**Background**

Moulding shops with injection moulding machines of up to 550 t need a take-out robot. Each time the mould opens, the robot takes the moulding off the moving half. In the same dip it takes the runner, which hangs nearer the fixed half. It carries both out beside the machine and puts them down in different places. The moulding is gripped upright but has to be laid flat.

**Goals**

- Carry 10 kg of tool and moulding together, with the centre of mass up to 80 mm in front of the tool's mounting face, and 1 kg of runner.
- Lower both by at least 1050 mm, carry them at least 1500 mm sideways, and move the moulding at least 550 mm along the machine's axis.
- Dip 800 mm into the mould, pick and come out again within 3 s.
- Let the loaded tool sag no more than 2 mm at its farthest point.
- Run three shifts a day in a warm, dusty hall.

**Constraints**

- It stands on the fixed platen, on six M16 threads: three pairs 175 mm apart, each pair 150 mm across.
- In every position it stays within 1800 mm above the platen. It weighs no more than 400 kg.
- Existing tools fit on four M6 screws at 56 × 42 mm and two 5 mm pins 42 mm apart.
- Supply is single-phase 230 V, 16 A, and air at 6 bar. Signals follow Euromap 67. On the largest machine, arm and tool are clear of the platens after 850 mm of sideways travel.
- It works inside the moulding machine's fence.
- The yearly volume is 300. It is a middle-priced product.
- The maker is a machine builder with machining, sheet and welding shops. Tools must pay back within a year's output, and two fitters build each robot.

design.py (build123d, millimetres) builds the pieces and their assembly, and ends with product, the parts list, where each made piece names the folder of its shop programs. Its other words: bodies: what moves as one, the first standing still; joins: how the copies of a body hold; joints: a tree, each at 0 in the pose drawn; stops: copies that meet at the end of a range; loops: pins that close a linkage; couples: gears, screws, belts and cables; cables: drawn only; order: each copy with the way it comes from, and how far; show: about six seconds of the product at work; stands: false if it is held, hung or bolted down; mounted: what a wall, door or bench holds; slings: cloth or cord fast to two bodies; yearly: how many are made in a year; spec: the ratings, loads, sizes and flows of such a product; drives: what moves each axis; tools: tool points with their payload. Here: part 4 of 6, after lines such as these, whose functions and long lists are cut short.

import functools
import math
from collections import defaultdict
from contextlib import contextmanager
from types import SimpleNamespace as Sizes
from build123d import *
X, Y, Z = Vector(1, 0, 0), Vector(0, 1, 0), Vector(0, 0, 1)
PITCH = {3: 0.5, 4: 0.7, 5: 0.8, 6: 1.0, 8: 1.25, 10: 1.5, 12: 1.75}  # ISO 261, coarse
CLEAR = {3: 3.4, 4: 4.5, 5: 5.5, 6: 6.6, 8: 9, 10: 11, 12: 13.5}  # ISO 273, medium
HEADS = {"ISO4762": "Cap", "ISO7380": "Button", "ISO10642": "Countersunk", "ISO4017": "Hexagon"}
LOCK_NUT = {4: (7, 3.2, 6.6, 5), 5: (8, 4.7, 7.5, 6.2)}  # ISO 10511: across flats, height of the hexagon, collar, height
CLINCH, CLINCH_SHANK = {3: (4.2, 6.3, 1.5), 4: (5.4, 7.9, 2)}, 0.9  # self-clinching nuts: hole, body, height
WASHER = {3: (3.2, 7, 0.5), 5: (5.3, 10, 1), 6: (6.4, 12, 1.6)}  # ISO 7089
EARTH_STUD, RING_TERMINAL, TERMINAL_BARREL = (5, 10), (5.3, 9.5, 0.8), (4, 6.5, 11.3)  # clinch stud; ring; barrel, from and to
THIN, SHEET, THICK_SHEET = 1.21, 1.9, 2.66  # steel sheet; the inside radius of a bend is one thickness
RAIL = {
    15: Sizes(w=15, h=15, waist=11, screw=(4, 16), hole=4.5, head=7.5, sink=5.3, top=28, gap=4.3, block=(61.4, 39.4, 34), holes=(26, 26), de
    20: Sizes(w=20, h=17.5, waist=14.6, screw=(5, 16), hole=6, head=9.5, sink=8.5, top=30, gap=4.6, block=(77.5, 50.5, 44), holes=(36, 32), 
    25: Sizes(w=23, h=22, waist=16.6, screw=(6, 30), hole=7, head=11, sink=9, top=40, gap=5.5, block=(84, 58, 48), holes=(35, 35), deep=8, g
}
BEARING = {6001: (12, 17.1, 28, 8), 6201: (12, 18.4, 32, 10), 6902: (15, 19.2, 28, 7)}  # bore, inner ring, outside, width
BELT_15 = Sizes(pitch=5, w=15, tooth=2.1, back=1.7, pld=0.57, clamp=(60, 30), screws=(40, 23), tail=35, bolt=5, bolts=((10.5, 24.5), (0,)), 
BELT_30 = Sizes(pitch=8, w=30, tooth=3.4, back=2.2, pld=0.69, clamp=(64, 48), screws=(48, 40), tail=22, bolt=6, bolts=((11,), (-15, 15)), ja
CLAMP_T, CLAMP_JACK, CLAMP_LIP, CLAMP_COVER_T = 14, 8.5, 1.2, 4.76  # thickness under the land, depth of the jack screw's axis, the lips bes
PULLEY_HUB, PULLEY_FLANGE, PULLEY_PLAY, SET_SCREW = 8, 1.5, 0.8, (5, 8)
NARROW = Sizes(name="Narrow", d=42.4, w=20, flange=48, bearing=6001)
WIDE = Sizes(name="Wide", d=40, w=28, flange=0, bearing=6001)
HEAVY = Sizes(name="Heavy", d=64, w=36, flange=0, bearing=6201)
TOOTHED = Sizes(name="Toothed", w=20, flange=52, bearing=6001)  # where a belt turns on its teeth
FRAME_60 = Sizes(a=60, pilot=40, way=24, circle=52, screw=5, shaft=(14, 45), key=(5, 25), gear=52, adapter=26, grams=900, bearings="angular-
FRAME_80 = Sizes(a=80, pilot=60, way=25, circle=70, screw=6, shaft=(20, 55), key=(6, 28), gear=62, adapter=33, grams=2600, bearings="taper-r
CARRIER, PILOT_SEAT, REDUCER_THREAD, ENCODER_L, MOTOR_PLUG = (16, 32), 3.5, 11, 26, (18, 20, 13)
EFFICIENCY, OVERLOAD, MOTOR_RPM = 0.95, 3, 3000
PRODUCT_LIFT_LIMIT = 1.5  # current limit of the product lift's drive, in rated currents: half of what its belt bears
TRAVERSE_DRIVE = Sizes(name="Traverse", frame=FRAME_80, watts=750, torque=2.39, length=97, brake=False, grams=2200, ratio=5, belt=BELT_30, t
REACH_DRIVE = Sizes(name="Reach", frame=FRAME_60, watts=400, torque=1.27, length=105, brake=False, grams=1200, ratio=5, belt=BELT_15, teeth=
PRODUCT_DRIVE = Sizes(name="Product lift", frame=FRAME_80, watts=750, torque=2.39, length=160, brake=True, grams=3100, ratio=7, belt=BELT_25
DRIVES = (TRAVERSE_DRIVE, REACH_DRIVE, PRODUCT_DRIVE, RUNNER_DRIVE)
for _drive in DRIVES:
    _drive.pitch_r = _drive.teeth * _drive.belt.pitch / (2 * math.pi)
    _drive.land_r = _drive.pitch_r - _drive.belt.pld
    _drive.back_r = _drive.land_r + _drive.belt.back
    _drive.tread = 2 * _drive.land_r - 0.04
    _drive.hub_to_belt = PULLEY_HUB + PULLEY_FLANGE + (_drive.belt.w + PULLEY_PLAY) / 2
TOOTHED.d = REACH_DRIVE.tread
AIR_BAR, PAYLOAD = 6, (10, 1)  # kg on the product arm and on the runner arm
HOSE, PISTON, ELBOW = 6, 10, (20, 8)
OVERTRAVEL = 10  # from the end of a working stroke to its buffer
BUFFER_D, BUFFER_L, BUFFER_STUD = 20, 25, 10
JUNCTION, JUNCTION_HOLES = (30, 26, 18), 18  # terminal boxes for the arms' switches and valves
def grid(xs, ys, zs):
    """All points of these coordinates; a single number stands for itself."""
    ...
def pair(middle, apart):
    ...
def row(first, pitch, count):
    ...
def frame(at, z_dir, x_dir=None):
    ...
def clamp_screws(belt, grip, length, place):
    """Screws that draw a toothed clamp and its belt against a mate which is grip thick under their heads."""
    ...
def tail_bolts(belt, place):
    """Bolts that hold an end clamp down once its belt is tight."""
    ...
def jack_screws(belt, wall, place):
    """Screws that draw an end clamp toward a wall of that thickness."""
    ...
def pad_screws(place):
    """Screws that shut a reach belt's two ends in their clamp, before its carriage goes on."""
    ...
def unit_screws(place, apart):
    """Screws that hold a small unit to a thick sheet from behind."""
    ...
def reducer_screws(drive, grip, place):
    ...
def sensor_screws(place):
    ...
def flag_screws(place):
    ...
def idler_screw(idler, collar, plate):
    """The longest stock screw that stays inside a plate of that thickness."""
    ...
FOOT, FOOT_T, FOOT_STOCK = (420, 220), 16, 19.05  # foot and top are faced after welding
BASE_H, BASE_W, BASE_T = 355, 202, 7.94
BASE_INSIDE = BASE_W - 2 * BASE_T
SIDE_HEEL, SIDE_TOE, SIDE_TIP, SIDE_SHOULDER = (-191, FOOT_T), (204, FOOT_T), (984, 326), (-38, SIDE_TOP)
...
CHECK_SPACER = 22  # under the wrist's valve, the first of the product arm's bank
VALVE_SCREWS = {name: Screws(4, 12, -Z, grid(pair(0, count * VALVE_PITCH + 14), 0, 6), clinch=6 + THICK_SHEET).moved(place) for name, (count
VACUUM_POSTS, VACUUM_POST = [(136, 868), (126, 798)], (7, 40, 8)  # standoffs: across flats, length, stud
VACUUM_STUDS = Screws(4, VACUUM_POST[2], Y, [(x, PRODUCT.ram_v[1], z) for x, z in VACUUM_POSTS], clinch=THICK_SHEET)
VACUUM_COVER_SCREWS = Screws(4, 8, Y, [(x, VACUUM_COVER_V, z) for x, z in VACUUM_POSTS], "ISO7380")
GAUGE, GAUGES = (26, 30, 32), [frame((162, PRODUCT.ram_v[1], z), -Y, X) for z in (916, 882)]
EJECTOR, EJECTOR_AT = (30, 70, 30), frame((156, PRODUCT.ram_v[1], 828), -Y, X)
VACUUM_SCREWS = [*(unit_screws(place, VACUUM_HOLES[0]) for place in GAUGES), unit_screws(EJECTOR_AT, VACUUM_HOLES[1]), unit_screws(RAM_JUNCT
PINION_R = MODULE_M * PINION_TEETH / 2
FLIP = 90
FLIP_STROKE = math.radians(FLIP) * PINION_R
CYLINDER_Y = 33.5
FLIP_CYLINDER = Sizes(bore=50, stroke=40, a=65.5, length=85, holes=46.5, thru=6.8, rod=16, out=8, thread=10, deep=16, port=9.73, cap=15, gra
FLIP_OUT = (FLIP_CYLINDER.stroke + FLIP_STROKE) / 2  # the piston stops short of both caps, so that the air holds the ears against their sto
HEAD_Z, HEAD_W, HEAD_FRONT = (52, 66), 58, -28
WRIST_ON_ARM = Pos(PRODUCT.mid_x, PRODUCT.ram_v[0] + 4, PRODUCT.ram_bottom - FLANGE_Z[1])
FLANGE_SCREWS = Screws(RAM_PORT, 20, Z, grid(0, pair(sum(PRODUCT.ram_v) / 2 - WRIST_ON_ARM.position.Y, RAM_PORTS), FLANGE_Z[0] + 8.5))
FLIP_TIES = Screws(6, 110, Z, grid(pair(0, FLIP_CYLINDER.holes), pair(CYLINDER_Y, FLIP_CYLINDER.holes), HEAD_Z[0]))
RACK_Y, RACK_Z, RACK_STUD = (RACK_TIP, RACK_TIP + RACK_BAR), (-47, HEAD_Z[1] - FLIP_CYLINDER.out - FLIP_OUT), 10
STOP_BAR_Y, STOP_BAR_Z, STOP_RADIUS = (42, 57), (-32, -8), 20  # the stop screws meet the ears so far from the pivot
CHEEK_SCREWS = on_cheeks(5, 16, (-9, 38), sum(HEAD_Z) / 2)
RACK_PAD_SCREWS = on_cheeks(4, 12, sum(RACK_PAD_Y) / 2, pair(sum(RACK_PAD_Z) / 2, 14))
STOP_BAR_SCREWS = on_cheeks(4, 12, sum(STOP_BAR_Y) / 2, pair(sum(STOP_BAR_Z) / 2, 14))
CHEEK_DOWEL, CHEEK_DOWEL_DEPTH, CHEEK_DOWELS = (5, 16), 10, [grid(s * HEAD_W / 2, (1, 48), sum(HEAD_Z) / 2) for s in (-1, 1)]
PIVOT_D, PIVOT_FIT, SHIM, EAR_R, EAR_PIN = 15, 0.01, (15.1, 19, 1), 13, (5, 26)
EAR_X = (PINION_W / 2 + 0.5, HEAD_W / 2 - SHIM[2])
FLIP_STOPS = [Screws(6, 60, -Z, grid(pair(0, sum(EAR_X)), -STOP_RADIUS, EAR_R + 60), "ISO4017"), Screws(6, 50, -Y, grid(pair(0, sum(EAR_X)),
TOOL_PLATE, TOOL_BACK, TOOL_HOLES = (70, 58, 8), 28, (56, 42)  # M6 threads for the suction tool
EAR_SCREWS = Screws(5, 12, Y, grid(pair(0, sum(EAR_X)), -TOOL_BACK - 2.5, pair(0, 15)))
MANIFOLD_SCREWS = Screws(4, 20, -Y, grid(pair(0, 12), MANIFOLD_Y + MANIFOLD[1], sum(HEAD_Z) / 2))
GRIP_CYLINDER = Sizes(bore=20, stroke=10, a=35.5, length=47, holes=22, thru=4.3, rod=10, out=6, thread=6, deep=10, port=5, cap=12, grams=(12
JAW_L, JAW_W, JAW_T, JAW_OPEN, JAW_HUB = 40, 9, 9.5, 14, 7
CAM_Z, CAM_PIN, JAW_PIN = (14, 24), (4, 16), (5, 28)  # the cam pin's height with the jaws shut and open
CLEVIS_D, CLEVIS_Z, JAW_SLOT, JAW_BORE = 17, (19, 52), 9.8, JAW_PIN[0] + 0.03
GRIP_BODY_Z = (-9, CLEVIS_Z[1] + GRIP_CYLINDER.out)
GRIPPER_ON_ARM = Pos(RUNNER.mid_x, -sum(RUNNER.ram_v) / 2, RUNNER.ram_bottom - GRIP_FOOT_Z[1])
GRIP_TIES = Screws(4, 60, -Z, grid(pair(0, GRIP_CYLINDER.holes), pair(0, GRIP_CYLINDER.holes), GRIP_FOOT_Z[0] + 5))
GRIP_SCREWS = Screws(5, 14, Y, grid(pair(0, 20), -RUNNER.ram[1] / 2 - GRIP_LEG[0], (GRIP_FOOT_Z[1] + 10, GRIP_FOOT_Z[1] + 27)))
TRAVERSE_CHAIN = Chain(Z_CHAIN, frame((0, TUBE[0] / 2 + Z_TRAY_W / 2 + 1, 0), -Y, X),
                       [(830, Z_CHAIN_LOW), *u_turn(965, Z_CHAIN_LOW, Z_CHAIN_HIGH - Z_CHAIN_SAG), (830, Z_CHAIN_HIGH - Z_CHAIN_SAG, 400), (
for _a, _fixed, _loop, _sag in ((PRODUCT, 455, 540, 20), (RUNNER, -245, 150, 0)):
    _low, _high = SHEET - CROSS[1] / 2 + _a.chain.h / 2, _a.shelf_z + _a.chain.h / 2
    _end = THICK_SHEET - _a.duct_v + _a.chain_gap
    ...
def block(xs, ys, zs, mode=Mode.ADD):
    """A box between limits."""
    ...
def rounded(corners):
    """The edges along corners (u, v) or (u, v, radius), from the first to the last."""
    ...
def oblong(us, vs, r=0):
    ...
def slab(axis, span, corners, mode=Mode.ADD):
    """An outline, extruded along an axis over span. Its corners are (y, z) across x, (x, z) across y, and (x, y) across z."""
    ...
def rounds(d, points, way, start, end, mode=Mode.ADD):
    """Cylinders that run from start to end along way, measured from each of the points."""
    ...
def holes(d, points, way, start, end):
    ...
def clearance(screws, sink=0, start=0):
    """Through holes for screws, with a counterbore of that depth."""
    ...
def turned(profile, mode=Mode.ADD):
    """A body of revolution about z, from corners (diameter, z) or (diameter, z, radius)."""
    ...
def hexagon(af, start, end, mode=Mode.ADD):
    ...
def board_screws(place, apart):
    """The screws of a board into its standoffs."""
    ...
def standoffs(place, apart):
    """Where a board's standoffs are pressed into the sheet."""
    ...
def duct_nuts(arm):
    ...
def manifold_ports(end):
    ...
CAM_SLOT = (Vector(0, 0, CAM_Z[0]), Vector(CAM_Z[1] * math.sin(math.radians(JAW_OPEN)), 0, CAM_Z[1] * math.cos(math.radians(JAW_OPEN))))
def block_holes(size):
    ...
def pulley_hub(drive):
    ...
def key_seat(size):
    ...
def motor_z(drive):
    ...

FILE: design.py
def make_socket():
    a, d = SOCKET
    with BuildPart() as socket:
        slab("z", (0, 3), oblong(pair(0, a), pair(0, a), 3))
        turned([(0, -14), (d - 2, -14), (d - 2, 3), (d, 3), (d, 18), (d - 4, 18), (d - 4, 8), (0, 8)])
        block((d / 2 - 3, d / 2 - 1), pair(0, 2), (8, 18))  # the key
        clearance(SOCKET_SCREWS[0].moved(SOCKETS[0].inverse()))
    return socket.part


def make_cable_gland():
    with BuildPart() as gland:
        hexagon(25, 0, 6.5)
        hexagon(25, 10, 20)
        turned([(0, -9), (20, -9), (20, 20), (24, 20), (22, 27, 5), (0, 27)])
        holes(GLAND_BORE, [(0, 0, 0)], Z, -9, 27)
    return gland.part


def make_gland_nut():
    with BuildPart() as nut:
        hexagon(26, -SHEET - 6, -SHEET)
        holes(20, [(0, 0, 0)], -Z, 0, 9)
    return nut.part


def make_regulator():
    """Filter and regulator, with bowl, knob and gauge. Its inlet lies at +x; at -x it is coupled to the dump valve."""
    (length, width, height), axis = REGULATOR, [(0, 0, AIR_AXIS)]
    with BuildPart() as part:
        slab("z", (0, height), oblong(pair(0, length), pair(0, width), 4))
        for d, start, end in ((34, 20, 92), (8, 92, 104)):
            rounds(d, axis, Y, start, end)
        rounds(28, axis, -Y, 20, 58)
        rounds(38, [(0, 0, 0)], Z, height, height + 18)
        rounds(15, axis, X, 0, length / 2 + 10)
        holes(4, REGULATOR_SCREWS.seats, Z, 0, 10)
    return part.part


def make_dump_valve():
    """Its outlet lies at -y and its silencer at +y; the coil and the pressure switch are in front."""
    (length, width, height), axis = DUMP_VALVE, [(0, 0, AIR_AXIS)]
    with BuildPart() as valve:
        slab("z", (0, height), oblong(pair(0, length), pair(0, width), 4))
        slab("z", (height, height + 24), oblong(pair(0, length - 6), pair(0, width - 6), 2))
        rounds(15, axis, -Y, 0, width / 2 + 10)
        rounds(16, axis, Y, 0, width / 2 + 32)
        holes(4, DUMP_VALVE_SCREWS.seats, Z, 0, 10)
    return valve.part


def make_air_distributor():
    with BuildPart() as part:
        slab("z", (0, DISTRIBUTOR[2]), oblong(pair(0, DISTRIBUTOR[0]), pair(0, DISTRIBUTOR[1]), 3))
        clearance(DISTRIBUTOR_SCREWS.moved(DISTRIBUTOR_AT.inverse()))
    return part.part


def make_valve_bank(count):
    length, height = VALVE
    with BuildPart() as bank:
        slab("z", (0, 6), oblong(pair(0, count * VALVE_PITCH + 23), pair(0, length), 2))
        for k, x in enumerate(row((1 - count) * VALVE_PITCH / 2, VALVE_PITCH, count)):
            top = height + CHECK_SPACER * (k == 0 and count > 1)
            slab("x", pair(x, VALVE_PITCH - 1), [(-length / 2, 6), (length / 2, 6), (length / 2, top - 8), (4, top - 8), (4, top, 1), (-length / 2, top, 1)])
        holes(CLEAR[4], grid(pair(0, count * VALVE_PITCH + 14), 0, 0), Z, 0, 6)
    return bank.part


def make_small_unit(size, apart):
    with BuildPart() as unit:
        slab("z", (0, size[2]), oblong(pair(0, size[0]), pair(0, size[1]), 2))
        holes(3, grid(0, pair(0, apart), 0), Z, 0, 7)
    return unit.part


def make_standoff():
    af, length, stud = VACUUM_POST
    with BuildPart() as post:
        hexagon(af, 0, length)
        rounds(4, [(0, 0, 0)], -Z, 0, stud)
        holes(4, [(0, 0, length)], -Z, 0, 10)
    return post.part


# An air cylinder stands on its front face, z = 0, with its rod along -z and its ports toward +y.
def cylinder_ports(size):
    return [Vector(0, size.a / 2, z) for z in (size.cap / 2, size.length - size.cap / 2)]


def make_cylinder(size):
    a, ends = size.a, (size.cap, size.length - size.cap)
    with BuildPart() as body:
        slab("z", (0, size.length), oblong(pair(0, a), pair(0, a), a / 10))
        for side in (-1, 1):  # grooves for the reed switches
            for y in pair(0, a / 4)[:1 + (a > 40)]:
                block((side * (a / 2 - 3), side * a / 2), pair(y * (a > 40), 4.5), ends, Mode.SUBTRACT)
        holes(size.thru, grid(pair(0, size.holes), pair(0, size.holes), 0), Z, 0, size.length)
        holes(size.rod + 0.1, [(0, 0, 0)], Z, 0, size.cap)
        holes(size.bore, [(0, 0, 0)], Z, size.cap, size.cap + size.stroke + PISTON)
        holes(size.port, cylinder_ports(size), -Y, 0, size.port * 0.6 + 1.5)
    return body.part


def make_piston_rod(size):
    """Drawn in, with its end face on z = 0."""
    piston = size.out + size.cap + size.stroke
    with BuildPart() as rod:
        turned([(0, 0), (size.rod - 1, 0), (size.rod, 0.5), (size.rod, piston), (size.bore - 0.1, piston), (size.bore - 0.1, piston + PISTON), (0, piston + PISTON)])
        holes(size.thread, [(0, 0, 0)], Z, 0, size.deep)
    return rod.part


def make_push_in_fitting():
    with BuildPart() as fitting:
        hexagon(12, 0, 4)
        turned([(0, -4), (5, -4), (5, 0), (11.8, 0), (11.8, 16), (10.8, 16.5), (8, 16.5), (8, 17.6), (10, 17.6), (10, 19), (0, 19)])
        holes(2.5, [(0, 0, 0)], Z, -4, 19)
        holes(HOSE + 0.2, [(0, 0, 0)], Z, 2, 19)
    return fitting.part


def make_flow_control(size):
    """A one-way throttle with a swivel elbow, whose tube leaves along +x."""
    d = size.port + 5
    with BuildPart() as valve:
        turned([(0, -0.6 * size.port - 1), (size.port, -0.6 * size.port - 1), (size.port, 0), (d, 0), (d, 15), (0.5 * d, 15), (0.5 * d, 18), (0.7 * d, 18), (0.7 * d, 22), (0, 22)])
        rounds(10, [(0, 0, ELBOW[1])], X, 0, ELBOW[0])
        holes(HOSE + 0.2, [(0, 0, ELBOW[1])], X, d / 2, ELBOW[0])
    return valve.part


# ================================================================ fitting, in the order of assembly
# Screws, studs and set screws go into tapped metal with medium thread-locking compound, the jack screws once their belts are tight; the earth screw goes in bare.
# The clamps of the doubling belts are screwed on loosely, and drawn tight once their belt lies in them
# The end clamps of the open belts are bolted down once the jack screws have tensioned the belt.
# The dowel holes of base and traverse beam, and those of deck and crosswise beam, are drilled from one jig for each pair.
AT, BODIES, JOINS, JOINTS, COUPLES, STOPS, SLINGS, FASTENERS = defaultdict(list), defaultdict(list), [], [], [], [], [], {}
BENCHES = [[]]  # the steps of the product, and of each group that is being built aside


def listed(vector):
    return [round(v, 4) for v in vector]


class Link:
    """A body of the robot, seen from one of its datums. It notes where each copy lies, and the step that puts it there."""

    def __init__(self, body, at):
        self.body, self.at = body, at

    def near(self, place, body=None):
        return Link(body or self.body, self.at * place)

    def point(self, at=(0, 0, 0)):
        return listed((self.at * Pos(at)).position)

    def way(self, way):
        return listed((self.at * Pos(way)).position - self.at.position)

    def place(self, name, *places):
        copies = []
        for place in places or [Pos()]:
            AT[name].append(self.at * place)
            copies.append(f"{name}-{len(AT[name])}")
        BODIES[self.body] += copies
        return copies

    def step(self, copies, way, travel=60):
        """way: where the copies come from, or their moves from their place outward, or None for a belt that is threaded in."""
        how = {"path": [self.way(move) for move in way]} if isinstance(way, list) else {"from": self.way(way), "travel": travel} if way else {"in_place": "threaded"}
        BENCHES[-1].append({"put": copies, **how})

    def put(self, name, way, *places, travel=60):
        """Puts copies that come from way, and gives their names."""
        copies = self.place(name, *places)
        self.step(copies, way, travel)
        return copies if len(copies) > 1 else copies[0]

    def screw(self, *sets, path=None):
        for screws in sets:
            name = f"{HEADS[screws.head]} screw M{screws.d}x{screws.length}"
            FASTENERS[name] = {"bought": f"{screws.head} M{screws.d}x{screws.length}"}
            if screws.washer:
                self.put(f"Washer M{screws.d}", -screws.way, *(frame(seat + screws.way * WASHER[screws.d][2], -screws.way) for seat in screws.seats), travel=5)
            self.put(name, path or -screws.way, *(frame(seat, -screws.way) for seat in screws.seats), travel=screws.length + 2)

    def clinch(self, sheet, *sets, path=None):
        """Presses the nuts for these screws into a sheet."""
        for screws in sets:
            places = [frame(seat + screws.way * screws.clinch, screws.way) for seat in screws.seats]
            join("press", sheet, *self.put(f"Clinch nut M{screws.d}", path or screws.way, *places, travel=4))

    @contextmanager
    def bench(self, name, way, travel):
        """A group that is built aside, and then comes from way."""
        BENCHES.append([])
        yield
        steps = BENCHES.pop()
        BENCHES[-1].append({"group": name, "steps": steps})
        self.step([f"@{name}"], way, travel)

    def joint(self, name, kind, moves, axis, at=(0, 0, 0), **more):
        JOINTS.append({"name": name, "type": kind, "on": self.body, "moves": moves, "at": self.point(at), "axis": self.way(axis), **more})


def join(kind, first, *others):
    JOINS.extend([first, other, kind] for other in others)


def stop(joint, at, first, second):
    STOPS.append({"joint": joint, "at": round(at, 3), "between": [first, second]})


def fit_bearing(number, inner, outer, seat, way, place):
    rings = inner.place(f"Bearing {number} inner ring", place) + outer.place(f"Bearing {number} outer ring", place)
    outer.step(rings, way, 20)
    join("press", rings[1], seat)
    return rings[0]


def fit_roller(link, name, idler, way):
    """A roller with its two bearings, from z = 0 up."""
    spin, width = link.near(Pos(), name), BEARING[idler.bearing][3]
    with link.bench(name, way, 60):
        tread = spin.put(f"{idler.name} roller", Z)
        fit_bearing(idler.bearing, link, spin, tread, -Z, Pos())
        link.put(f"Distance ring {idler.w - 2 * width}", Z, Pos(0, 0, width), travel=idler.w)
        fit_bearing(idler.bearing, link, spin, tread, Z, Pos(0, 0, idler.w - width))
    link.joint(name, "hinge", name, Z, (0, 0, idler.w / 2))
    return tread


def fit_idler(link, name, idler, axle_name, collar, plate):
    link.put(axle_name, Z)
    tread = fit_roller(link.near(Pos(0, 0, collar)), name, idler, Z)
    link.put("Washer M8", Z, Pos(0, 0, collar + idler.w), travel=10)
    link.screw(idler_screw(idler, collar, plate))
    return tread


DRIVEN, END_CLAMPS = [], {15: "End clamp 15", 25: "Belt clamp 25", 30: "Belt clamp 30"}


def fit_drive(link, joint, drive, screws, belt_z, clocking):
    """A gear motor with its pulley; link's datum is the reducer's face."""
    out, rotor, turn = link.near(Pos(), f"{joint} pulley"), link.near(Pos(), f"{joint} rotor"), Rot(0, 0, clocking)
    unit = link.place(f"{drive.name} reducer") + link.place(f"{drive.name} motor", turn) + rotor.place(f"{drive.name} rotor") + out.place(f"{drive.name} output shaft")
    link.step(unit, -Z, 70)
    link.screw(screws)
    out.put(f"Key {drive.frame.key[0]} mm", X, key_seat(drive.frame), travel=8)
    hub = belt_z - drive.hub_to_belt
    pulley = out.put(f"{drive.name} pulley", Z, Pos(0, 0, hub))
    out.put("Set screw M5x8", Y, frame((0, pulley_hub(drive) / 2, hub + PULLEY_HUB / 2), Y), travel=10)
    link.joint(out.body, "hinge", out.body, Z, (0, 0, -CARRIER[0]))
    link.joint(rotor.body, "hinge", rotor.body, Z, (0, 0, sum(motor_z(drive)) / 2))
    COUPLES.append({"follows": rotor.body, "drive": out.body, "ratio": drive.ratio, "between": unit[2:], "unit": True})
    thrust = drive.torque * drive.ratio * EFFICIENCY * 1000 / drive.pitch_r
    DRIVEN.append({"joint": joint, "by": unit[1:3], "rated": round(thrust), "peak": round((PRODUCT_LIFT_LIMIT if drive is PRODUCT_DRIVE else OVERLOAD) * thrust), "brake": drive.brake,
                   "speed": round(MOTOR_RPM / 60 / drive.ratio * drive.teeth * drive.belt.pitch)})
    return pulley


def per_mm(radius):
    return round(math.degrees(1 / radius), 5)


def fit_chain(link, name, chain, fixed, moving, way):
    SLINGS.append([link.put(name, way, chain.place, travel=120), fixed, moving])  # a chain of hinged links that rolls along, drawn as one flexible piece
    link.near(Pos(), fixed).screw(chain.screws(0))
    link.near(Pos(), moving).screw(chain.screws(1))


def fit_board(link, name, place, apart):
    way = -board_screws(place, apart).way
    link.put(name, way, place, travel=30)
    link.screw(board_screws(place, apart))


def fit_standoffs(link, place, apart, sheet):
    join("press", sheet, *link.put("Clinch standoff", board_screws(place, apart).way, *standoffs(place, apart), travel=12))


def fit_sheet(link, name, way, *sets, travel=60):
    """A sheet that gets its nuts on the bench."""
    with link.bench(name.lower(), way, travel):
        link.clinch(link.put(name, way), *sets)


def fit_earth(link, sheet):
    """An earth stud of its own, on a face that is masked from the paint."""
    join("press", sheet, link.put("Earth stud", -Z, travel=12))
    link.put("Ring terminal", Z, Pos(0, 0, SHEET), travel=12)
    link.put("Lock nut M5", Z, Pos(0, 0, SHEET + RING_TERMINAL[2]), travel=12)


def fit_base(base):
    foot = base.put("Base foot", Z)
    sides = [base.put(name, Z, Pos(0, y, 0)) for name, y in (("Base front side", -BASE_W / 2), ("Base rear side", BASE_INSIDE / 2))]
    rib = base.put("Base rib", Z, frame((RIB_X, 0, FOOT_T), -X, Z), travel=BASE_H)
    webs = []
    for name, start, end, span, hand in (("Base back", SIDE_HEEL, SIDE_SHOULDER, BACK_WEB, -1), ("Base soffit", SIDE_TOE, SIDE_TIP, SOFFIT, 1)):
        along = Vector(end[0] - start[0], 0, end[1] - start[1]).normalized()
        inward = along.cross(Y) * hand
        webs.append(base.put(name, -inward, frame(Vector(start[0], 0, start[1]) + along * span[0] + inward * WEB_INSET, inward, along), travel=25))
    top = base.put("Base top", Z, Pos(0, 0, BASE_H))
    for side in sides:
        join("weld", side, foot, top, rib, *webs)
    join("weld", rib, foot, top)  # the rib's seams are laid through the hand holes, the others from outside
    join("press", top, *base.put("Dowel 8x20", Z, *(Pos(x, 0, BASE_H + TUBE_WALL - 1 - BEAM_DOWEL[1]) for x in BEAM_DOWELS), travel=25))


def fit_traverse_beam(beam):
    with beam.bench("traverse beam", Z, 40):
        tube = beam.put("Traverse beam", Z)
        join("weld", tube, *beam.put("Rail pad", Z, *Z_RAILS))
    beam.screw(BEAM_BOLTS)
    beam.put("Traverse rail", Z, *Z_RAILS)
    beam.screw(Z_RAIL_SCREWS)
    for place, way in zip(CAPS, (-X, X)):
        beam.put("Beam cap", way, place)
        beam.screw(CAP_SCREWS.moved(place))
    fit_sheet(beam, "Traverse tray", Y, TRAVERSE_CHAIN.screws(0, SHEET))
    beam.screw(Z_TRAY_SCREWS)
    beam.put("Zone bar", Y, ZONE_BAR_AT)
    beam.screw(ZONE_BAR_SCREWS.moved(ZONE_BAR_AT))
    for name, place, screws in (("Belt anchor", ANCHOR_AT, ANCHOR_SCREWS), ("Traverse cam", Z_CAM_AT, Z_CAM_SCREWS), *zip(["Traverse stop"] * 2, Z_STOPS, Z_STOP_SCREWS)):
        beam.put(name, Z, place)
        beam.screw(screws.moved(place))
    return [beam.near(place).put("End buffer", -X, frame((0, Z_BUFFER_Y - Z_STOP_Y, 0), -X), travel=12) for place in Z_STOPS]

def fit_supply_box(box):
    box.put("Box spacer", Y, *(frame(seat - Y * SHEET, -Y) for seat in BOX_SCREWS.seats))
    with box.bench("supply box", Y, 40):
        shell = box.put("Supply box", Y)
        for screws, inward in zip(LID_SCREWS, (X, -X)):
            box.clinch(shell, screws, path=[-Y * 5, inward * BOX_LIP, Y * 20])
        box.clinch(shell, FILTER_SCREWS, DIN_SCREWS, *SOCKET_SCREWS)
        fit_earth(box.near(BOX_EARTH), shell)
        fit_standoffs(box, RELAY_BOARD_AT, RELAY_BOARD_HOLES, shell)
        for name, place, screws in (("Dump valve", DUMP_VALVE_AT, DUMP_VALVE_SCREWS), ("Air regulator", REGULATOR_AT, REGULATOR_SCREWS)):
            box.near(place).put(name, Z)
            box.screw(screws.moved(place), path=[X * (BOX_LIP + screws.length), Y * BOX[1]])
        box.near(SWITCH_AT).put("Main switch", -Z, travel=20)
        box.near(SWITCH_AT).put("Switch handle", Z)
        box.screw(SWITCH_SCREWS)
        for name, place, screws in zip(("Pendant socket", "Machine socket"), SOCKETS, SOCKET_SCREWS):
            box.put(name, X, place)
            box.screw(screws)
        for name, place, screws in (("Power supply", PSU_AT, PSU_SCREWS), ("Mains filter", FILTER_AT, FILTER_SCREWS), ("DIN rail", DIN_AT, DIN_SCREWS)):
            rail = box.put(name, Y, place, travel=BOX[1])
            box.screw(screws)
        fit_board(box, "Interface board", RELAY_BOARD_AT, RELAY_BOARD_HOLES)
        for place in GLANDS.values():
            box.near(place).put("Cable gland", Z, travel=12)
            inward, aside = -Plane(place).z_dir, X if place.position.X < BOX[0] / 2 else -X
            box.put("Gland nut", [inward * 10, aside * BOX_LIP, Y * BOX[1]], place)
    box.screw(BOX_SCREWS)
    for count in (2, 1):
        box.near(BASE_EARTH).put("Box spacer", Z, Pos(0, 0, -count * BOX_SPACER[2]), travel=15)
    box.put("Ring terminal", Y, BASE_EARTH, travel=12)
    box.screw(BASE_EARTH_SCREW)
    join("snap", rail, *(box.put(name, Y, DIN_AT * Pos(unit[0], 0, 0), travel=BOX[1]) for name, unit in DIN_UNITS.items()))
    with box.bench("supply lid", Y, 60):
        fit_earth(box.near(LID_EARTH), box.put("Supply lid", Y))
    box.screw(*LID_SCREWS)


def fit_open_belt(link, name, drive, clamps):
    """Two end clamps, and the belt between them."""
    for place in clamps:
        link.near(place).put(END_CLAMPS[drive.belt.w], Z, travel=10)
    return link.place(name, clamps[0] * frame((0, 0, 0), Y, -X))


def tension_belt(link, belt, clamps, jacks):
    for place in clamps:
        link.near(place).put(f"Clamp cover {belt.w}", Z, travel=10)
        link.screw(clamp_screws(belt, CLAMP_COVER_T, 20, place))
    link.screw(*jacks, *(tail_bolts(belt, place) for place in clamps))


def fit_traverse_carriage(beam, deck, cross, buffers):
    for k in (4, 2, 0):
        deck.put("Guide block 25", -X, *Z_BLOCKS[k:k + 2], travel=Z_BLOCKS[k].position.X - Z_RAIL_X + 60)
    run = fit_open_belt(beam, "Traverse belt", TRAVERSE_DRIVE, Z_CLAMPS)
    beam.step(run, Z)
    tension_belt(beam, BELT_30, Z_CLAMPS, [jack_screws(BELT_30, ANCHOR[0], Z_CLAMPS[0])])
    with deck.bench("traverse carriage", Z, 120):
        plate = deck.put("Deck", Z)
        join("press", plate, *cross.put("Dowel 6x32", Z, *(Pos(p.X, p.Y, -CROSS[1] / 2 - SEAT_T - DECK_T + 2) for p in CROSS_DOWELS), travel=35))
        cross.put("Beam seat", Z)
        cross.put("Crosswise beam", Z)
        cross.screw(CROSS_BOLTS)
        cross.put("Motor wall", Z)
        cross.screw(X_WALL_SCREWS)
        deck.put("Traverse switch", -Z, *Z_SENSORS)
        deck.screw(*map(sensor_screws, Z_SENSORS))
        with deck.bench("traverse drive", Z, 120):
            tongue = deck.put("Traverse drive plate", Z)
            motor = deck.near(Z_DRIVE_AT)
            pulley = fit_drive(motor, "traverse", TRAVERSE_DRIVE, Z_REDUCER_SCREWS.moved(Z_DRIVE_AT.inverse()), Z_DRIVE_Y[1], 0)
            treads = [fit_idler(deck.near(place), f"traverse idler {k}", HEAVY, "Traverse idler axle", Z_COLLAR, Z_DRIVE_Y[1] - Z_DRIVE_Y[0]) for k, place in enumerate(Z_IDLERS, 1)]
        deck.screw(Z_DRIVE_SCREWS)
    deck.screw(Z_BLOCK_SCREWS)
    bight = motor.put("Traverse belt bight", None, Pos(0, 0, Z_DRIVE_Y[1]))  # run and bight are one belt, whose bight wanders along it with the carriage
    beam.joint("traverse", "slide", deck.body, X, (0, 0, PAD[1]), range=list(Z_RANGE))
    COUPLES.append({"follows": "traverse pulley", "drive": "traverse", "ratio": -per_mm(TRAVERSE_DRIVE.pitch_r), "between": [pulley, *run], "belt": bight})
    COUPLES.extend({"follows": f"traverse idler {k}", "drive": "traverse", "ratio": per_mm(HEAVY.d / 2), "between": [tread, *run], "friction": True} for k, tread in enumerate(treads, 1))
    for at, buffer in zip(Z_RANGE, buffers):
        stop("traverse", at, tongue, buffer)


def fit_reach_stop(cross, place):
    with cross.bench(f"reach stop {X_STOPS.index(place) + 1}", X, 60):
        cross.put("Reach stop", X, place)
        buffer = cross.near(place).put("End buffer", -X, frame((0, 0, X_STOP_AXIS), -X), travel=12)
    cross.screw(X_STOP_SCREWS.moved(place))
    return buffer


def fit_crosswise_beam(cross):
    cross.put("Crosswise rail", X, *X_RAILS)
    cross.screw(X_RAIL_SCREWS)
    fit_sheet(cross, "Crosswise tray", -X, *(arm.reach_chain.screws(0, SHEET).seen_from(arm.at, CROSS_AT) for arm in ARMS))
    cross.screw(X_TRAY_SCREWS)
    cross.put("Switch flag", -Z, *(arm.flag for arm in ARMS))
    cross.screw(*(flag_screws(arm.flag) for arm in ARMS))
    for arm in ARMS:
        name = f"{arm.name.lower()} reach"
        with cross.bench(f"{name} drive", X, 40):
            cross.put("Motor shelf", Z, arm.shelf)
            arm.reach_pulley = fit_drive(cross.near(arm.x_drive), name, REACH_DRIVE, reducer_screws(REACH_DRIVE, 6, Pos()), arm.x_drive.position.Z - arm.x_belt_z, 180)
        cross.screw(SHELF_SCREWS.moved(arm.shelf))
    return fit_reach_stop(cross, X_STOPS[1])


def fit_reach_belts(cross, carriages):
    """The guide blocks go on from the tip. Then each belt is threaded through the beam, and its ends are shut in their clamp while that lies open in front."""
    for arm in ARMS[::-1]:
        for places in (arm.x_block_places[:2], arm.x_block_places[2:])[::-arm.side]:
            carriages[arm.name].put("Guide block 20", -Y, *places, travel=arm.y - CROSS_Y[0] + 150)
    tip = cross.near(Pos(X_BELT_X, X_IDLER_Y, 0))
    with tip.bench("tip idlers", X, 60):
        tip.put("Tip axle", Z)
        tip.put(f"Distance ring {TIP_SPACER}", Z, Pos(0, 0, -TIP_SPACER / 2))
        for arm, way in zip(ARMS, (-Z, Z)):
            arm.tip_tread = fit_roller(tip.near(Pos(0, 0, arm.x_belt_z - TOOTHED.w / 2)), f"{arm.name.lower()} reach idler", TOOTHED, way)
            tip.put(f"Distance ring {TIP_SPACER}", way, Pos(0, 0, 2 * arm.x_belt_z - TIP_SPACER / 2))
    cross.screw(TIP_AXLE_SCREWS)
    for arm in ARMS:
        name, carriage = f"{arm.name.lower()} reach", carriages[arm.name]
        clamp = carriage.put("Belt clamp 15", X, arm.x_clamp)
        belt = tip.put(f"{arm.name} reach belt", None, frame((0, 0, arm.x_belt_z), Z, Y))
        carriage.put("Belt pad", X, arm.x_clamp)
        carriage.screw(pad_screws(arm.x_clamp))
        COUPLES.append({"follows": f"{name} pulley", "drive": name, "ratio": -per_mm(REACH_DRIVE.pitch_r), "between": [arm.reach_pulley, clamp], "belt": belt})
        COUPLES.append({"follows": f"{name} idler", "drive": f"{name} pulley", "between": [arm.tip_tread, arm.reach_pulley], "belt": belt})
    cross.put("Tip plate", -Y)
    cross.screw(TIP_SCREWS)


def fit_arm_carriage(arm, carriage):
    name, s, belt = arm.name.lower(), arm.side, arm.drive.belt
    with carriage.bench(f"{name} carriage", X, 40):
        arm.plate = carriage.put(f"{arm.name} carriage", X)
        carriage.put(f"Guide block {arm.rail}", X, *arm.block_places)
        carriage.screw(arm.block_screws)
        for switch, place in zip(("Reach switch", "Arm-up switch"), arm.sensors):
            carriage.put(switch, -Z, place)
        carriage.screw(*map(sensor_screws, arm.sensors))
        arm.buffers = []
        for at, way, length in arm.posts:
            post = carriage.near(frame(at, way, X))
            post.put("Stud M6x20", Z, Pos(0, 0, BUFFER_STUD), travel=12)
            post.put("Short post" if length == LOW_POST else "Long post", Z, travel=12)
            arm.buffers.append(post.put("Buffer", Z, Pos(0, 0, length), travel=12))
    carriage.screw(arm.x_block_screws, arm.x_clamp_screws)
    with carriage.bench(f"{name} lift drive", -s * Y, 110):
        carriage.put(f"{arm.name} drive plate", X)
        carriage.put(f"{arm.name} loop anchor", X)
        carriage.screw(arm.anchor_screws)
        arm.loop_clamp = carriage.put("Belt clamp 15", s * Y, arm.loop_clamps[0], travel=20)
        carriage.screw(arm.loop_screws[0])
        arm.lift_pulley = fit_drive(carriage.near(arm.drive_at), f"{name} lift", arm.drive, arm.reducer_screws.moved(arm.drive_at.inverse()), arm.belt_x, 180)
        arm.treads = [fit_idler(carriage.near(place), f"{name} lift idler {k}", arm.idler, f"{arm.name} idler axle", arm.collar, arm.drive_t) for k, place in enumerate(arm.idlers, 1)]
    carriage.screw(arm.drive_plate_screws)


def fit_reach_ends(cross, inner):
    outer, out = fit_reach_stop(cross, X_STOPS[0]), -PRODUCT.reach - OVERTRAVEL
    cross.joint("product reach", "slide", "product carriage", Y, (0, PRODUCT.y, 0), range=[out, ARM_GAP])
    cross.joint("runner reach", "slide", "runner carriage", Y, (0, RUNNER.y, 0), range=[out - ARM_GAP, OVERTRAVEL], after={"product reach": out})
    stop("product reach", out, PRODUCT.plate, outer)
    stop("product reach", ARM_GAP, PRODUCT.buffers[2], RUNNER.plate)
    stop("runner reach", out - ARM_GAP, RUNNER.plate, PRODUCT.buffers[2])
    stop("runner reach", OVERTRAVEL, RUNNER.plate, inner)


def fit_arm(arm, carriage):
    name, s, belt = arm.name.lower(), arm.side, arm.drive.belt
    stage, slide = carriage.near(Pos(), f"{name} stage"), carriage.near(Pos(), f"{name} ram")
    with stage.bench(f"{name} stage", Z, 420):
        stage.put(f"{arm.name} stage", Z)
        for place, screws in zip(arm.rails, arm.rail_screws):
            stage.near(place).put(f"{arm.name} arm rail", Z)
            stage.screw(screws)
    with slide.bench(f"{name} ram", Z, RAM_TOP - arm.ram_bottom + 120):
        slide.put(f"{arm.name} ram", Z)
        guides = slide.put(f"Guide block {arm.rail}", -s * Y, *arm.ram_block_places)
        slide.screw(arm.ram_block_screws)
        slide.put("Ram flag", -X, arm.ram_flag)
        slide.screw(RAM_FLAG_SCREWS.moved(arm.ram_flag))
    with slide.bench(f"{name} ram clamp", X, 80):
        slide.put(f"{arm.name} ram clamp", X)
        clamp = slide.put("Belt clamp 15", -s * Y, arm.loop_clamps[1])
        slide.screw(arm.loop_screws[1])
    slide.screw(arm.ram_clamp_screws)
    ends = []
    for z, way, screws in zip((STAGE_Z[0] - END_T, STAGE_Z[1]), (-Z, Z), arm.end_screws):
        ends.append(stage.put(f"{arm.name} stage end", way, Pos(0, 0, z), travel=30))
        stage.screw(screws)
    with stage.bench(f"{name} ram catch", X, 60):
        stage.put("Long post", Z, Pos(arm.catch))
        catch = stage.put("Buffer", Z, Pos(arm.catch + Z * HIGH_POST), travel=12)
    stage.screw(arm.catch_screw)
    for k, (place, screws, jack) in enumerate(zip(arm.idler_blocks, arm.idler_block_screws, arm.idler_jacks), 1):
        stage.put("Idler block", X, place)
        stage.screw(screws, jack)
        fit_idler(stage.near(place * Pos(0, 0, IDLER_BLOCK[2])), f"{name} loop idler {k}", TOOTHED, "Loop idler axle", LOOP_COLLAR, IDLER_BLOCK[2])
    loop = stage.put(f"{arm.name} doubling belt", None, frame((arm.loop_x, 0, LOOP_Z[0]), s * X, Z))
    run = fit_open_belt(stage, f"{arm.name} lift belt", arm.drive, arm.clamps)
    bight = carriage.place(f"{arm.name} belt bight", arm.drive_at * Pos(0, 0, arm.belt_x))  # run and bight are one belt, which the stage draws through the bight
    stage.step(run + bight, None)
    tension_belt(stage, belt, arm.clamps, arm.belt_jacks)
    lift = f"{name} lift"
    carriage.joint(lift, "slide", stage.body, Z, (arm.stage_x[0], 0, 0), range=list(LIFT_RANGE))
    stage.joint(slide.body, "slide", slide.body, Z, (arm.mid_x, s * arm.face_v, RAM_BLOCK_Z), range=list(LIFT_RANGE))
    for at, end, buffer in zip(LIFT_RANGE[::-1], ends, arm.buffers):
        stop(lift, at, end, buffer)
    stop(slide.body, LIFT_RANGE[0], guides[0], catch)
    COUPLES.append({"follows": f"{lift} pulley", "drive": lift, "ratio": -s * per_mm(arm.drive.pitch_r), "between": [arm.lift_pulley, *run], "belt": bight[0]})
    COUPLES.extend({"follows": f"{lift} idler {k}", "drive": lift, "ratio": s * per_mm(arm.idler.d / 2), "between": [tread, *run], "friction": True} for k, tread in enumerate(arm.treads, 1))
    COUPLES.append({"follows": slide.body, "drive": lift, "ratio": 1, "between": [clamp, arm.loop_clamp], "belt": loop})
    fit_sheet(slide, f"{arm.name} chain bracket", s * Y, arm.lift_chain.screws(1, THICK_SHEET), *[VACUUM_STUDS] * (arm is PRODUCT), travel=20)
    slide.screw(arm.bracket_screws)
    with carriage.bench(f"{name} duct", Z, 150):
        duct = carriage.put(f"{arm.name} cable duct", Z)
        carriage.clinch(duct, *duct_nuts(arm))
        join("snap", duct, carriage.put(f"{arm.name} edge strip", s * Y, arm.window_at, travel=10))
        carriage.put(f"{arm.name} valve bank", Y, VALVES[arm.name][1])
        carriage.put("Junction box", Y, JUNCTIONS[arm.name])
        carriage.screw(VALVE_SCREWS[arm.name], unit_screws(JUNCTIONS[arm.name], JUNCTION_HOLES))
    carriage.screw(arm.duct_screws)
    fit_chain(slide, f"{arm.name} lift chain", arm.lift_chain, carriage.body, slide.body, X)
    fit_chain(carriage, f"{arm.name} reach chain", arm.reach_chain, "deck", carriage.body, Z)
    carriage.put(f"{arm.name} drive cover", X, travel=120)
    carriage.screw(arm.cover_screws)
    return slide


def fit_cylinder(link, rod_link, name, size, face, out, way, elbows=(Z, Z)):
    """An air cylinder whose front face lies at face, with its rod out so far. elbows: the ways that its two hoses leave."""
    unit = link.place(name, face) + rod_link.place(f"{name} rod", face * Pos(0, 0, -size.out - out))
    link.step(unit, way, 20)
    for port, elbow in zip(cylinder_ports(size), elbows):
        link.near(face).put(f"{name} throttle", Y, frame(port, Y, elbow), travel=10)
    return unit


def fit_wrist(wrist):
    rack, plate = wrist.near(Pos(), "wrist rack"), wrist.near(Pos(), "tool plate")
    wrist.put("Wrist flange", -Z)
    wrist.screw(FLANGE_SCREWS)
    body, rod = fit_cylinder(wrist, rack, "Flip cylinder", FLIP_CYLINDER, Pos(0, CYLINDER_Y, HEAD_Z[1]), FLIP_OUT, -Z)
    with wrist.bench("wrist head", -Z, 60):
        head = wrist.put("Wrist head", Z)
        for side, dowels in zip((-1, 1), CHEEK_DOWELS):
            join("press", head, *wrist.put("Dowel 5x16", side * X, *(frame(at - side * X * (CHEEK_DOWEL_DEPTH - 1), side * X) for at in dowels), travel=12))
    wrist.screw(FLIP_TIES)
    rack.put("Stud M10x25", -Z, frame((0, CYLINDER_Y, RACK_Z[1] - RACK_STUD), -Z), travel=18)
    teeth = rack.put("Wrist rack", -Z, travel=12)
    join("glue", teeth, rod)  # screwed together by the stud, and locked with thread compound
    about_x = frame((0, 0, 0), X, Y)
    with plate.bench("tool plate", -Y, 60):
        pinion = plate.put("Wrist pinion", Z, about_x)
        for side in (-1, 1):
            ear = plate.put("Tool ear", side * X, Pos(side * sum(EAR_X) / 2, 0, 0))
            join("press", plate.put("Dowel 5x26", Z, Pos(side * sum(EAR_X) / 2, 0, -EAR_PIN[1] / 2), travel=30), ear, pinion)
            plate.put("Shim ring", side * X, frame((side * EAR_X[1], 0, 0), side * X), travel=12)
        tool = plate.put("Tool plate", -Y)
        plate.screw(EAR_SCREWS)
    wrist.put("Rack pad", Y)
    wrist.put("Stop bar", Y)
    for side, name, *screws in zip((-1, 1), ("Left cheek", "Right cheek"), CHEEK_SCREWS, RACK_PAD_SCREWS, STOP_BAR_SCREWS):
        with wrist.bench(name.lower(), side * X, 20):
            join("press", pinion, fit_bearing(6902, plate, wrist, wrist.put(name, Z), -side * X, frame((side * HEAD_W / 2, 0, 0), side * X)))
        wrist.screw(*screws)
    for at, screws, face in zip((0, FLIP), FLIP_STOPS, (HEAD_Z[1], STOP_BAR_Y[1])):  # set to square the tool, and locked by their nuts
        way = -screws.way
        wrist.put("Nut M6", way, *(frame(seat + way * (face - seat.dot(way)), way) for seat in screws.seats), travel=10)
        wrist.screw(screws)
        stop("wrist flip", at, ear, f"Hexagon screw M6x{screws.length}-2")
    with wrist.bench("air manifold", Y, 30):
        wrist.put("Air manifold", Y)
        for end in (-1, 1):
            wrist.put("Push-in fitting", end * Z, *(frame(seat, end * Z) for seat in manifold_ports(end).seats), travel=8)
    wrist.screw(MANIFOLD_SCREWS)
    wrist.joint("wrist flip", "hinge", plate.body, X, range=[0, FLIP])
    wrist.joint("wrist rack", "slide", rack.body, Z, (0, CYLINDER_Y, HEAD_Z[1]), range=[0, round(FLIP_STROKE, 3)])
    COUPLES.append({"follows": "wrist rack", "drive": "wrist flip", "ratio": round(FLIP_STROKE / FLIP, 6), "between": [teeth, pinion]})
    torque = AIR_BAR / 10 * math.pi / 4 * (FLIP_CYLINDER.bore ** 2 - FLIP_CYLINDER.rod ** 2) * PINION_R / 1000
    DRIVEN.append({"joint": "wrist flip", "by": [body, rod], "rated": round(0.9 * torque, 1), "peak": round(torque, 1), "speed": 180})
    return tool


def fit_gripper(gripper):
    clevis, loops = gripper.near(Pos(), "gripper clevis"), []
    with gripper.bench("gripper", -Y, 60):
        shell = gripper.put("Gripper body", Z)
        fork = clevis.put("Gripper clevis", Z)
        for name, turn in (("right jaw", 0), ("left jaw", 180)):
            jaw = gripper.near(Rot(0, 0, turn) * Rot(0, -JAW_OPEN, 0), name)
            tip = jaw.place("Gripper jaw")[0]
            gripper.near(Rot(0, 0, turn)).step([tip], X, 40)
            gripper.near(Rot(0, 0, turn)).joint(name, "hinge", name, Y, range=[0, JAW_OPEN])
            loops.append({"between": [name, clevis.body], "type": "slot", "at": gripper.point((0, 0, CAM_Z[1])), "axis": gripper.way(Y), "along": jaw.way((CAM_SLOT[1] - CAM_SLOT[0]).normalized())})
        join("press", fork, clevis.put("Dowel 4x16", Y, frame((0, -CAM_PIN[1] / 2, CAM_Z[1]), Y), travel=30))
        join("press", shell, gripper.put("Dowel 5x28", Y, frame((0, -JAW_PIN[1] / 2, 0), Y), travel=30))
        clevis.put("Stud M6x20", Z, Pos(0, 0, CLEVIS_Z[1] + GRIP_CYLINDER.deep - 1), travel=20)
        body, rod = fit_cylinder(gripper, clevis, "Grip cylinder", GRIP_CYLINDER, Pos(0, 0, GRIP_BODY_Z[1]), 0, Z, (X, Z))
        gripper.put("Gripper bracket", Z)
        gripper.screw(GRIP_TIES)
    gripper.screw(GRIP_SCREWS)
    gripper.joint("runner grip", "slide", clevis.body, -Z, (0, 0, GRIP_BODY_Z[1]), range=[0, GRIP_CYLINDER.stroke])
    for at in (0, GRIP_CYLINDER.stroke):
        stop("runner grip", at, rod, body)
    push = AIR_BAR / 10 * math.pi / 4 * GRIP_CYLINDER.bore ** 2
    DRIVEN.append({"joint": "runner grip", "by": [body, rod], "rated": round(0.9 * push), "peak": round(push), "speed": 100})
    return tip, loops


def fit_vacuum_box(slide):
    slide.put("Vacuum switch", -Y, *GAUGES)
    slide.put("Vacuum ejector", -Y, EJECTOR_AT)
    slide.put("Junction box", -Y, RAM_JUNCTION, travel=20)
    slide.screw(*VACUUM_SCREWS)
    slide.put("Cover standoff", -Y, *(frame(seat, -Y) for seat in VACUUM_STUDS.seats), travel=12)
    slide.put("Vacuum cover", X, travel=90)
    slide.screw(VACUUM_COVER_SCREWS)


def fit_controls(deck):
    with deck.bench("chassis", Z, 120):
        sheet = deck.put("Chassis", Z)
        deck.clinch(sheet, *MODULE_SCREWS, DISTRIBUTOR_SCREWS, HOOD_FRONT_SCREWS, HOOD_REAR_SCREWS)
        fit_earth(deck.near(CHASSIS_EARTH), sheet)
        join("snap", sheet, deck.put("Chassis edge strip", X, CHASSIS_WINDOW_AT, travel=10))
        fit_standoffs(deck, IO_BOARD_AT, IO_BOARD_HOLES, sheet)
        fit_board(deck, "IO board", IO_BOARD_AT, IO_BOARD_HOLES)
        deck.put("Fan", Y, *FANS)
        deck.screw(*FAN_SCREWS)
        deck.put("Lock nut M4", Y, *(place * Pos(p) for place in FANS for p in grid(pair(0, FAN_HOLES), pair(0, FAN_HOLES), FAN[1])), travel=12)
        for name, place, screws in zip(MODULE_NAMES, MODULES, MODULE_SCREWS):
            deck.put(name, X, place)
            deck.screw(screws)
        deck.put("Air distributor", X, DISTRIBUTOR_AT)
        deck.screw(DISTRIBUTOR_SCREWS)
    deck.screw(CHASSIS_SCREWS)
    deck.put("Hood", X, HOOD_AT, travel=HOOD_L)
    deck.screw(HOOD_FRONT_SCREWS, HOOD_REAR_SCREWS)


def fit_robot():
    beam, deck, cross = Link("frame", TRAVERSE_AT), Link("deck", DECK_AT), Link("deck", CROSS_AT)
    carriages = {arm.name: Link(f"{arm.name.lower()} carriage", arm.at) for arm in ARMS}
    fit_base(Link("frame", Pos()))
    buffers = fit_traverse_beam(beam)
    fit_supply_box(Link("frame", BOX_AT))
    fit_traverse_carriage(beam, deck, cross, buffers)
    fit_chain(beam, "Traverse chain", TRAVERSE_CHAIN, beam.body, deck.body, Y)
    buffer = fit_crosswise_beam(cross)
    fit_reach_belts(cross, carriages)
    for arm in ARMS[::-1]:
        fit_arm_carriage(arm, carriages[arm.name])
    fit_reach_ends(cross, buffer)
    rams = {arm.name: fit_arm(arm, carriages[arm.name]) for arm in ARMS[::-1]}
    wrist, gripper = rams["Product"].near(WRIST_ON_ARM), rams["Runner"].near(GRIPPER_ON_ARM)
    tool, (jaw, loops) = fit_wrist(wrist), fit_gripper(gripper)
    fit_vacuum_box(rams["Product"])
    fit_controls(deck)
    return loops, [{"on": tool, "at": wrist.point((0, -TOOL_BACK - TOOL_PLATE[2], 0)), "payload_kg": PAYLOAD[0]}, {"on": jaw, "at": gripper.point((0, 0, 8 - JAW_L)), "payload_kg": PAYLOAD[1]}]


LOOPS, TOOLS = fit_robot()


def placed(name, shape):
    return [place * shape for place in AT[name]]


# ================================================================ the product
STEEL, SHEET_STEEL, C45, ALLOY, PROFILE = "mild steel S235", "steel DC01", "steel C45", "aluminium 6061-T6", "aluminium 6063-T6"
WHITE, GREY, BLUE, BLACK = "#f2f3f0 paint", "#d4d6da paint", "#0a78e6 paint", "#17181a paint"
BRIGHT, DARK, ZINC, BLACKENED = "aluminium", "#1d1e22 anodised aluminium", "zinc steel", "blackened steel"
both = lambda *names: [f"{arm.name} {name}" for arm in ARMS for name in names]
MADE = [
    (STEEL, WHITE, ["Base foot", "Base front side", "Base rear side", "Base rib", "Base back", "Base soffit", "Base top", "Traverse beam", "Rail pad", "Beam cap"]),
    (SHEET_STEEL, WHITE, ["Supply box", "Supply lid", *both("cable duct")]),
    (SHEET_STEEL, GREY, ["Chassis"]),
    (SHEET_STEEL, BLACK, ["Traverse tray", "Crosswise tray", *both("chain bracket")]),
    (SHEET_STEEL, BLUE, ["Vacuum cover", *both("drive cover")]),
    (STEEL, BLACK, ["Traverse cam", "Zone bar"]),
    (STEEL, BLACKENED, ["Belt anchor", "Traverse stop", "Reach stop", "Switch flag", "Ram flag", "Clamp cover 15", "Clamp cover 25", "Clamp cover 30"]),
    (STEEL, ZINC, ["Short post", "Long post", "Belt pad", "Tool ear"]),
    (C45, BLACKENED, ["Traverse idler axle", *both("idler axle"), "Loop idler axle", "Tip axle", "Wrist pinion", "Wrist rack", "Gripper clevis"]),
    (C45, "nickel", ["Gripper jaw"]),
    ("acetal (POM)", "white plastic", ["Rack pad"]),
    ("ABS", "#0a72f0 plastic", ["Hood"]),
    ("FR4", "green", ["Interface board", "IO board"]),
    (PROFILE, WHITE, ["Crosswise beam"]),
    (PROFILE, DARK, both("stage")),
    (PROFILE, BRIGHT, both("ram")),
    (ALLOY, DARK, ["Deck", "Gripper body", *both("ram clamp")]),
    (ALLOY, BRIGHT, ["Beam seat", "Traverse drive plate", "Motor wall", "Motor shelf", "Tip plate", "Belt clamp 15", "End clamp 15", "Belt clamp 25", "Belt clamp 30", "Narrow roller", "Wide roller", "Heavy roller",
                     *both("carriage", "drive plate", "loop anchor", "stage end"), "Idler block", "Wrist flange", "Wrist head", "Left cheek", "Right cheek", "Stop bar", "Tool plate", "Air manifold", "Gripper bracket"]),
]
PIECES = {name: {"folder": name.lower().replace(" ", "_"), "material": material, "finish": finish} for material, finish, names in MADE for name in names} | FASTENERS


def threads(d, points, way, length, male=False, pitch=None):
    return [{"male": male, "d": d, "pitch": pitch or PITCH[d], "from": listed(Vector(p)), "to": listed(Vector(p) + way * length)} for p in points]


def buy(name, sold_as, material=None, finish=None, grams=None, **more):
    PIECES[name] = {"bought": sold_as, **({"material": material, "finish": finish, "grams": round(grams, 1)} if material else {}), **more}


def belt_grams(belt, length):
    return belt.w * length * (0.0041 if belt.pitch == 5 else 0.0066)


ORIGIN, BELTING = [(0, 0, 0)], "polyurethane rubber"  # steel cords bear 75 N for each mm of a 5 mm belt's width
for _name, _sold in (("Set screw M5x8", "ISO4026 M5x8"), *((f"Stud {size}", f"ISO4026 {size}") for size in ("M6x20", "M10x25")), ("Nut M6", "ISO4032 M6"), ("Earth stud", "STUD M{}x{}".format(*EARTH_STUD)),
                     *((f"Lock nut M{d}", f"ISO10511 M{d}") for d in LOCK_NUT), *((f"Clinch nut M{d}", f"CLINCH M{d}") for d in CLINCH), *((f"Washer M{d}", f"ISO7089 M{d}") for d in WASHER),
                     ("Clinch standoff", "STANDOFF M3x10"), *((f"Dowel {d}x{length}", f"ISO2338 {d}x{length}") for d, length in (BEAM_DOWEL, CROSS_DOWEL, CHEEK_DOWEL, EAR_PIN)),
                     *((f"Bearing {number} {ring} ring", f"BEARING {number}") for number in BEARING for ring in ("inner", "outer"))):
    buy(_name, _sold)

for _d, _length in (CAM_PIN, JAW_PIN):  # the jaws run on these
    buy(f"Dowel {_d}x{_length}", f"hardened dowel pin {_d} m6 x {_length}, steel, ISO 8734", "hardened steel, 60 HRC", "ground steel", 0.0062 * _d ** 2 * _length)
for _name, _size, _length in (("Traverse rail", 25, Z_RAIL_L), ("Crosswise rail", 20, X_RAIL_L), *((f"{arm.name} arm rail", arm.rail, Y_RAIL_L) for arm in ARMS)):
    buy(_name, f"profile rail {_size}, {_length} long", "bearing steel", "ground steel", RAIL[_size].grams[0] * _length)
for _size, _rail in RAIL.items():
    buy(f"Guide block {_size}", f"ball carriage for profile rail {_size}, standard, with end seals, {_rail.kn} kN", "bearing steel", "ground steel", _rail.grams[1], threads=threads(_rail.screw[0], block_holes(_size), -Z, _rail.deep))
for _size in (FRAME_60, FRAME_80):
    buy(f"Key {_size.key[0]} mm", "round-ended key {0} x {0} x {1} to DIN 6885".format(*_size.key), C45, "bright steel", 0.0075 * _size.key[0] ** 2 * _size.key[1])
for _drive in DRIVES:
    _size, _belt = _drive.frame, _drive.belt
    _sold = f"planetary gearbox {_drive.ratio}:1, size {_size.a}, {_size.bearings}, with its AC servo motor {_drive.watts} W 230 V, {_drive.torque} N m, {MOTOR_RPM} rpm, 17-bit multi-turn absolute encoder{', 24 V spring brake' * _drive.brake}"
    buy(f"{_drive.name} motor", _sold, "aluminium and electrical steel", "black plastic", 0.75 * _drive.grams)
    buy(f"{_drive.name} rotor", _sold, "steel", "bright steel", 0.25 * _drive.grams)
    buy(f"{_drive.name} reducer", _sold, "aluminium and steel", BRIGHT, 0.75 * _size.grams, threads=threads(_size.screw, reducer_screws(_drive, 0, Pos()).seats, -Z, REDUCER_THREAD))
    buy(f"{_drive.name} output shaft", _sold, "steel", "bright steel", 0.25 * _size.grams)
    buy(f"{_drive.name} pulley", f"timing pulley HTD {_belt.pitch}M, {_drive.teeth} teeth, {_belt.w} mm belt, bore {_size.shaft[0]}, keyway", "aluminium 6061", BRIGHT, 0.0075 * _drive.land_r ** 2 * (_belt.w + 7),
        threads=threads(SET_SCREW[0], [(0, _size.shaft[0] / 2, PULLEY_HUB / 2)], Y, SET_SCREW[1]))
buy("Toothed roller", f"toothed idler HTD 5M, {REACH_DRIVE.teeth} teeth, 15 mm belt, flanged, bored for two bearings {TOOTHED.bearing}", "aluminium 6061", BRIGHT, 55)
Z_RISE = Z_PULLEY_Z + DECK_Z - CLAMP_T - BELT_30.back
for _a in ARMS:
    _a.rise = _a.belt_v - _a.drive.belt.back - _a.pulley[0]
for _run, _bight, _drive, _apart, _rise in (("Traverse belt", "Traverse belt bight", TRAVERSE_DRIVE, Z_CLAMP_X[1] - Z_CLAMP_X[0], Z_RISE),
                                           *((f"{arm.name} lift belt", f"{arm.name} belt bight", arm.drive, arm.clamp_z[1] - arm.clamp_z[0], arm.rise) for arm in ARMS)):
    _belt, _round = _drive.belt, 2 * _rise + 3 * _drive.pitch_r
    _sold = f"timing belt round-tooth {_belt.pitch} mm, {_belt.w} wide, polyurethane with steel cords, open, {round(_apart + _belt.clamp[0] + _round - 50, -1):.0f} long"
    buy(_run, _sold, BELTING, "black rubber", belt_grams(_belt, _apart), flexible=True)
    buy(_bight, _sold, BELTING, "black rubber", belt_grams(_belt, _round) * 0.6, flexible=True)
for _a in ARMS:
    for _name, _apart in (("reach", _a.x_pulley_y - X_IDLER_Y), ("doubling", LOOP_Z[1] - LOOP_Z[0])):
        _length = 2 * _apart + REACH_DRIVE.teeth * BELT_15.pitch
        buy(f"{_a.name} {_name} belt", f"timing belt round-tooth 5 mm, 15 wide, polyurethane with steel cords, {_length} long, ends met in the clamp", BELTING, "black rubber", belt_grams(BELT_15, _length), flexible=True)
    buy(f"{_a.name} valve bank", f"solenoid valve manifold, {VALVES[_a.name][0]} x 5/2{', the first with two coils and on a spacer with two pilot-operated check valves and a hand bleed' * (_a is PRODUCT)}, 24 V DC 1 W, {VALVE_FEED[_a.name]} mm inlet, 6 mm outlets", "aluminium", "#c9ccd0 plastic", 30 + 35 * VALVES[_a.name][0] + 50 * (_a is PRODUCT))
CHAINS = {"Traverse chain": TRAVERSE_CHAIN, **{f"{arm.name} reach chain": arm.reach_chain for arm in ARMS}, **{f"{arm.name} lift chain": arm.lift_chain for arm in ARMS}}
for _name, _chain in CHAINS.items():
    _size, _length = _chain.size, Wire(rounded(_chain.corners)).length
    buy(_name, f"cable drag chain {_size.h} x {_size.w}, pitch {_size.pitch}, {round(_length / _size.pitch)} links", "PA6-GF30", "black plastic", 0.0045 * (_size.w + _size.h) * _length, flexible=True)
for _name, _size, _sold, _finish in (("Flip cylinder", FLIP_CYLINDER, "compact air cylinder 50 x 40 to ISO 21287, inside thread M10, with self-adjusting end cushions and two reed switches", BRIGHT),
                                     ("Grip cylinder", GRIP_CYLINDER, "compact air cylinder 20 x 10 to ISO 21287, inside thread M6, with reed switch", DARK)):
    _pitch = PITCH.get(_size.port, 0.907)  # M5 or G1/8
    buy(_name, _sold, "aluminium", _finish, _size.grams[0], threads=threads(_size.port, cylinder_ports(_size), -Y, 0.6 * _size.port + 1.5, pitch=_pitch))
    buy(f"{_name} rod", _sold, "stainless steel", "stainless steel", _size.grams[1], threads=threads(_size.thread, ORIGIN, Z, _size.deep))
    buy(f"{_name} throttle", f"one-way flow control elbow {'M5' if _size.port == 5 else 'G1/8'}, 6 mm tube", "brass", "nickel", 2.2 * _size.port, threads=threads(_size.port, ORIGIN, -Z, 0.6 * _size.port + 1, True, _pitch))
buy("Buffer", "rubber buffer 20 x 25, one stud M6", "rubber", "black rubber", 15, threads=threads(6, ORIGIN, -Z, BUFFER_STUD, True))
buy("End buffer", "cellular polyurethane buffer 25 x 30, one stud M6", "polyurethane rubber", "black rubber", 14, threads=threads(6, ORIGIN, -Z, BUFFER_STUD, True))
for _name, _face in (("Traverse switch", "top"), ("Reach switch", "front"), ("Arm-up switch", "front")):  # a switch that is lost or loose reports no safe state
    buy(_name, f"inductive block switch 18 x 18, 24 V DC, NPN, normally open, 5 mm range at its {_face} face, with lead", "PBT", "#f07818 plastic", 18)
for _name, _size in (("Chassis", CHASSIS_WINDOW), *((arm.name, arm.window) for arm in ARMS)):
    buy(f"{_name} edge strip", f"rubber grommet strip for 1.5 to 3 mm sheet, {2 * sum(_size) - 12} long", "rubber", "black rubber", 0.04 * sum(_size), flexible=True)
buy("Ring terminal", "crimp ring terminal M5, bare, 1.5-2.5 mm2", "copper, tinned", "tin", 0.8)
buy("Box spacer", "round spacer M5 x 5, bore 5.3, outside 10, aluminium", "aluminium", BRIGHT, 0.8)
for _length in (TIP_SPACER, *(idler.w - 2 * BEARING[idler.bearing][3] for idler in (NARROW, WIDE, HEAVY))):
    buy(f"Distance ring {_length}", f"distance ring 12 x 17 x {_length}, steel", "steel", "bright steel", 0.88 * _length)
buy("Washer M8", "thick washer 8.4 x 16 x 4, hardened steel", "steel", BLACKENED, 4.6)
buy("Shim ring", "shim ring 15 x 19 x 1, steel", "steel", "bright steel", 0.8)
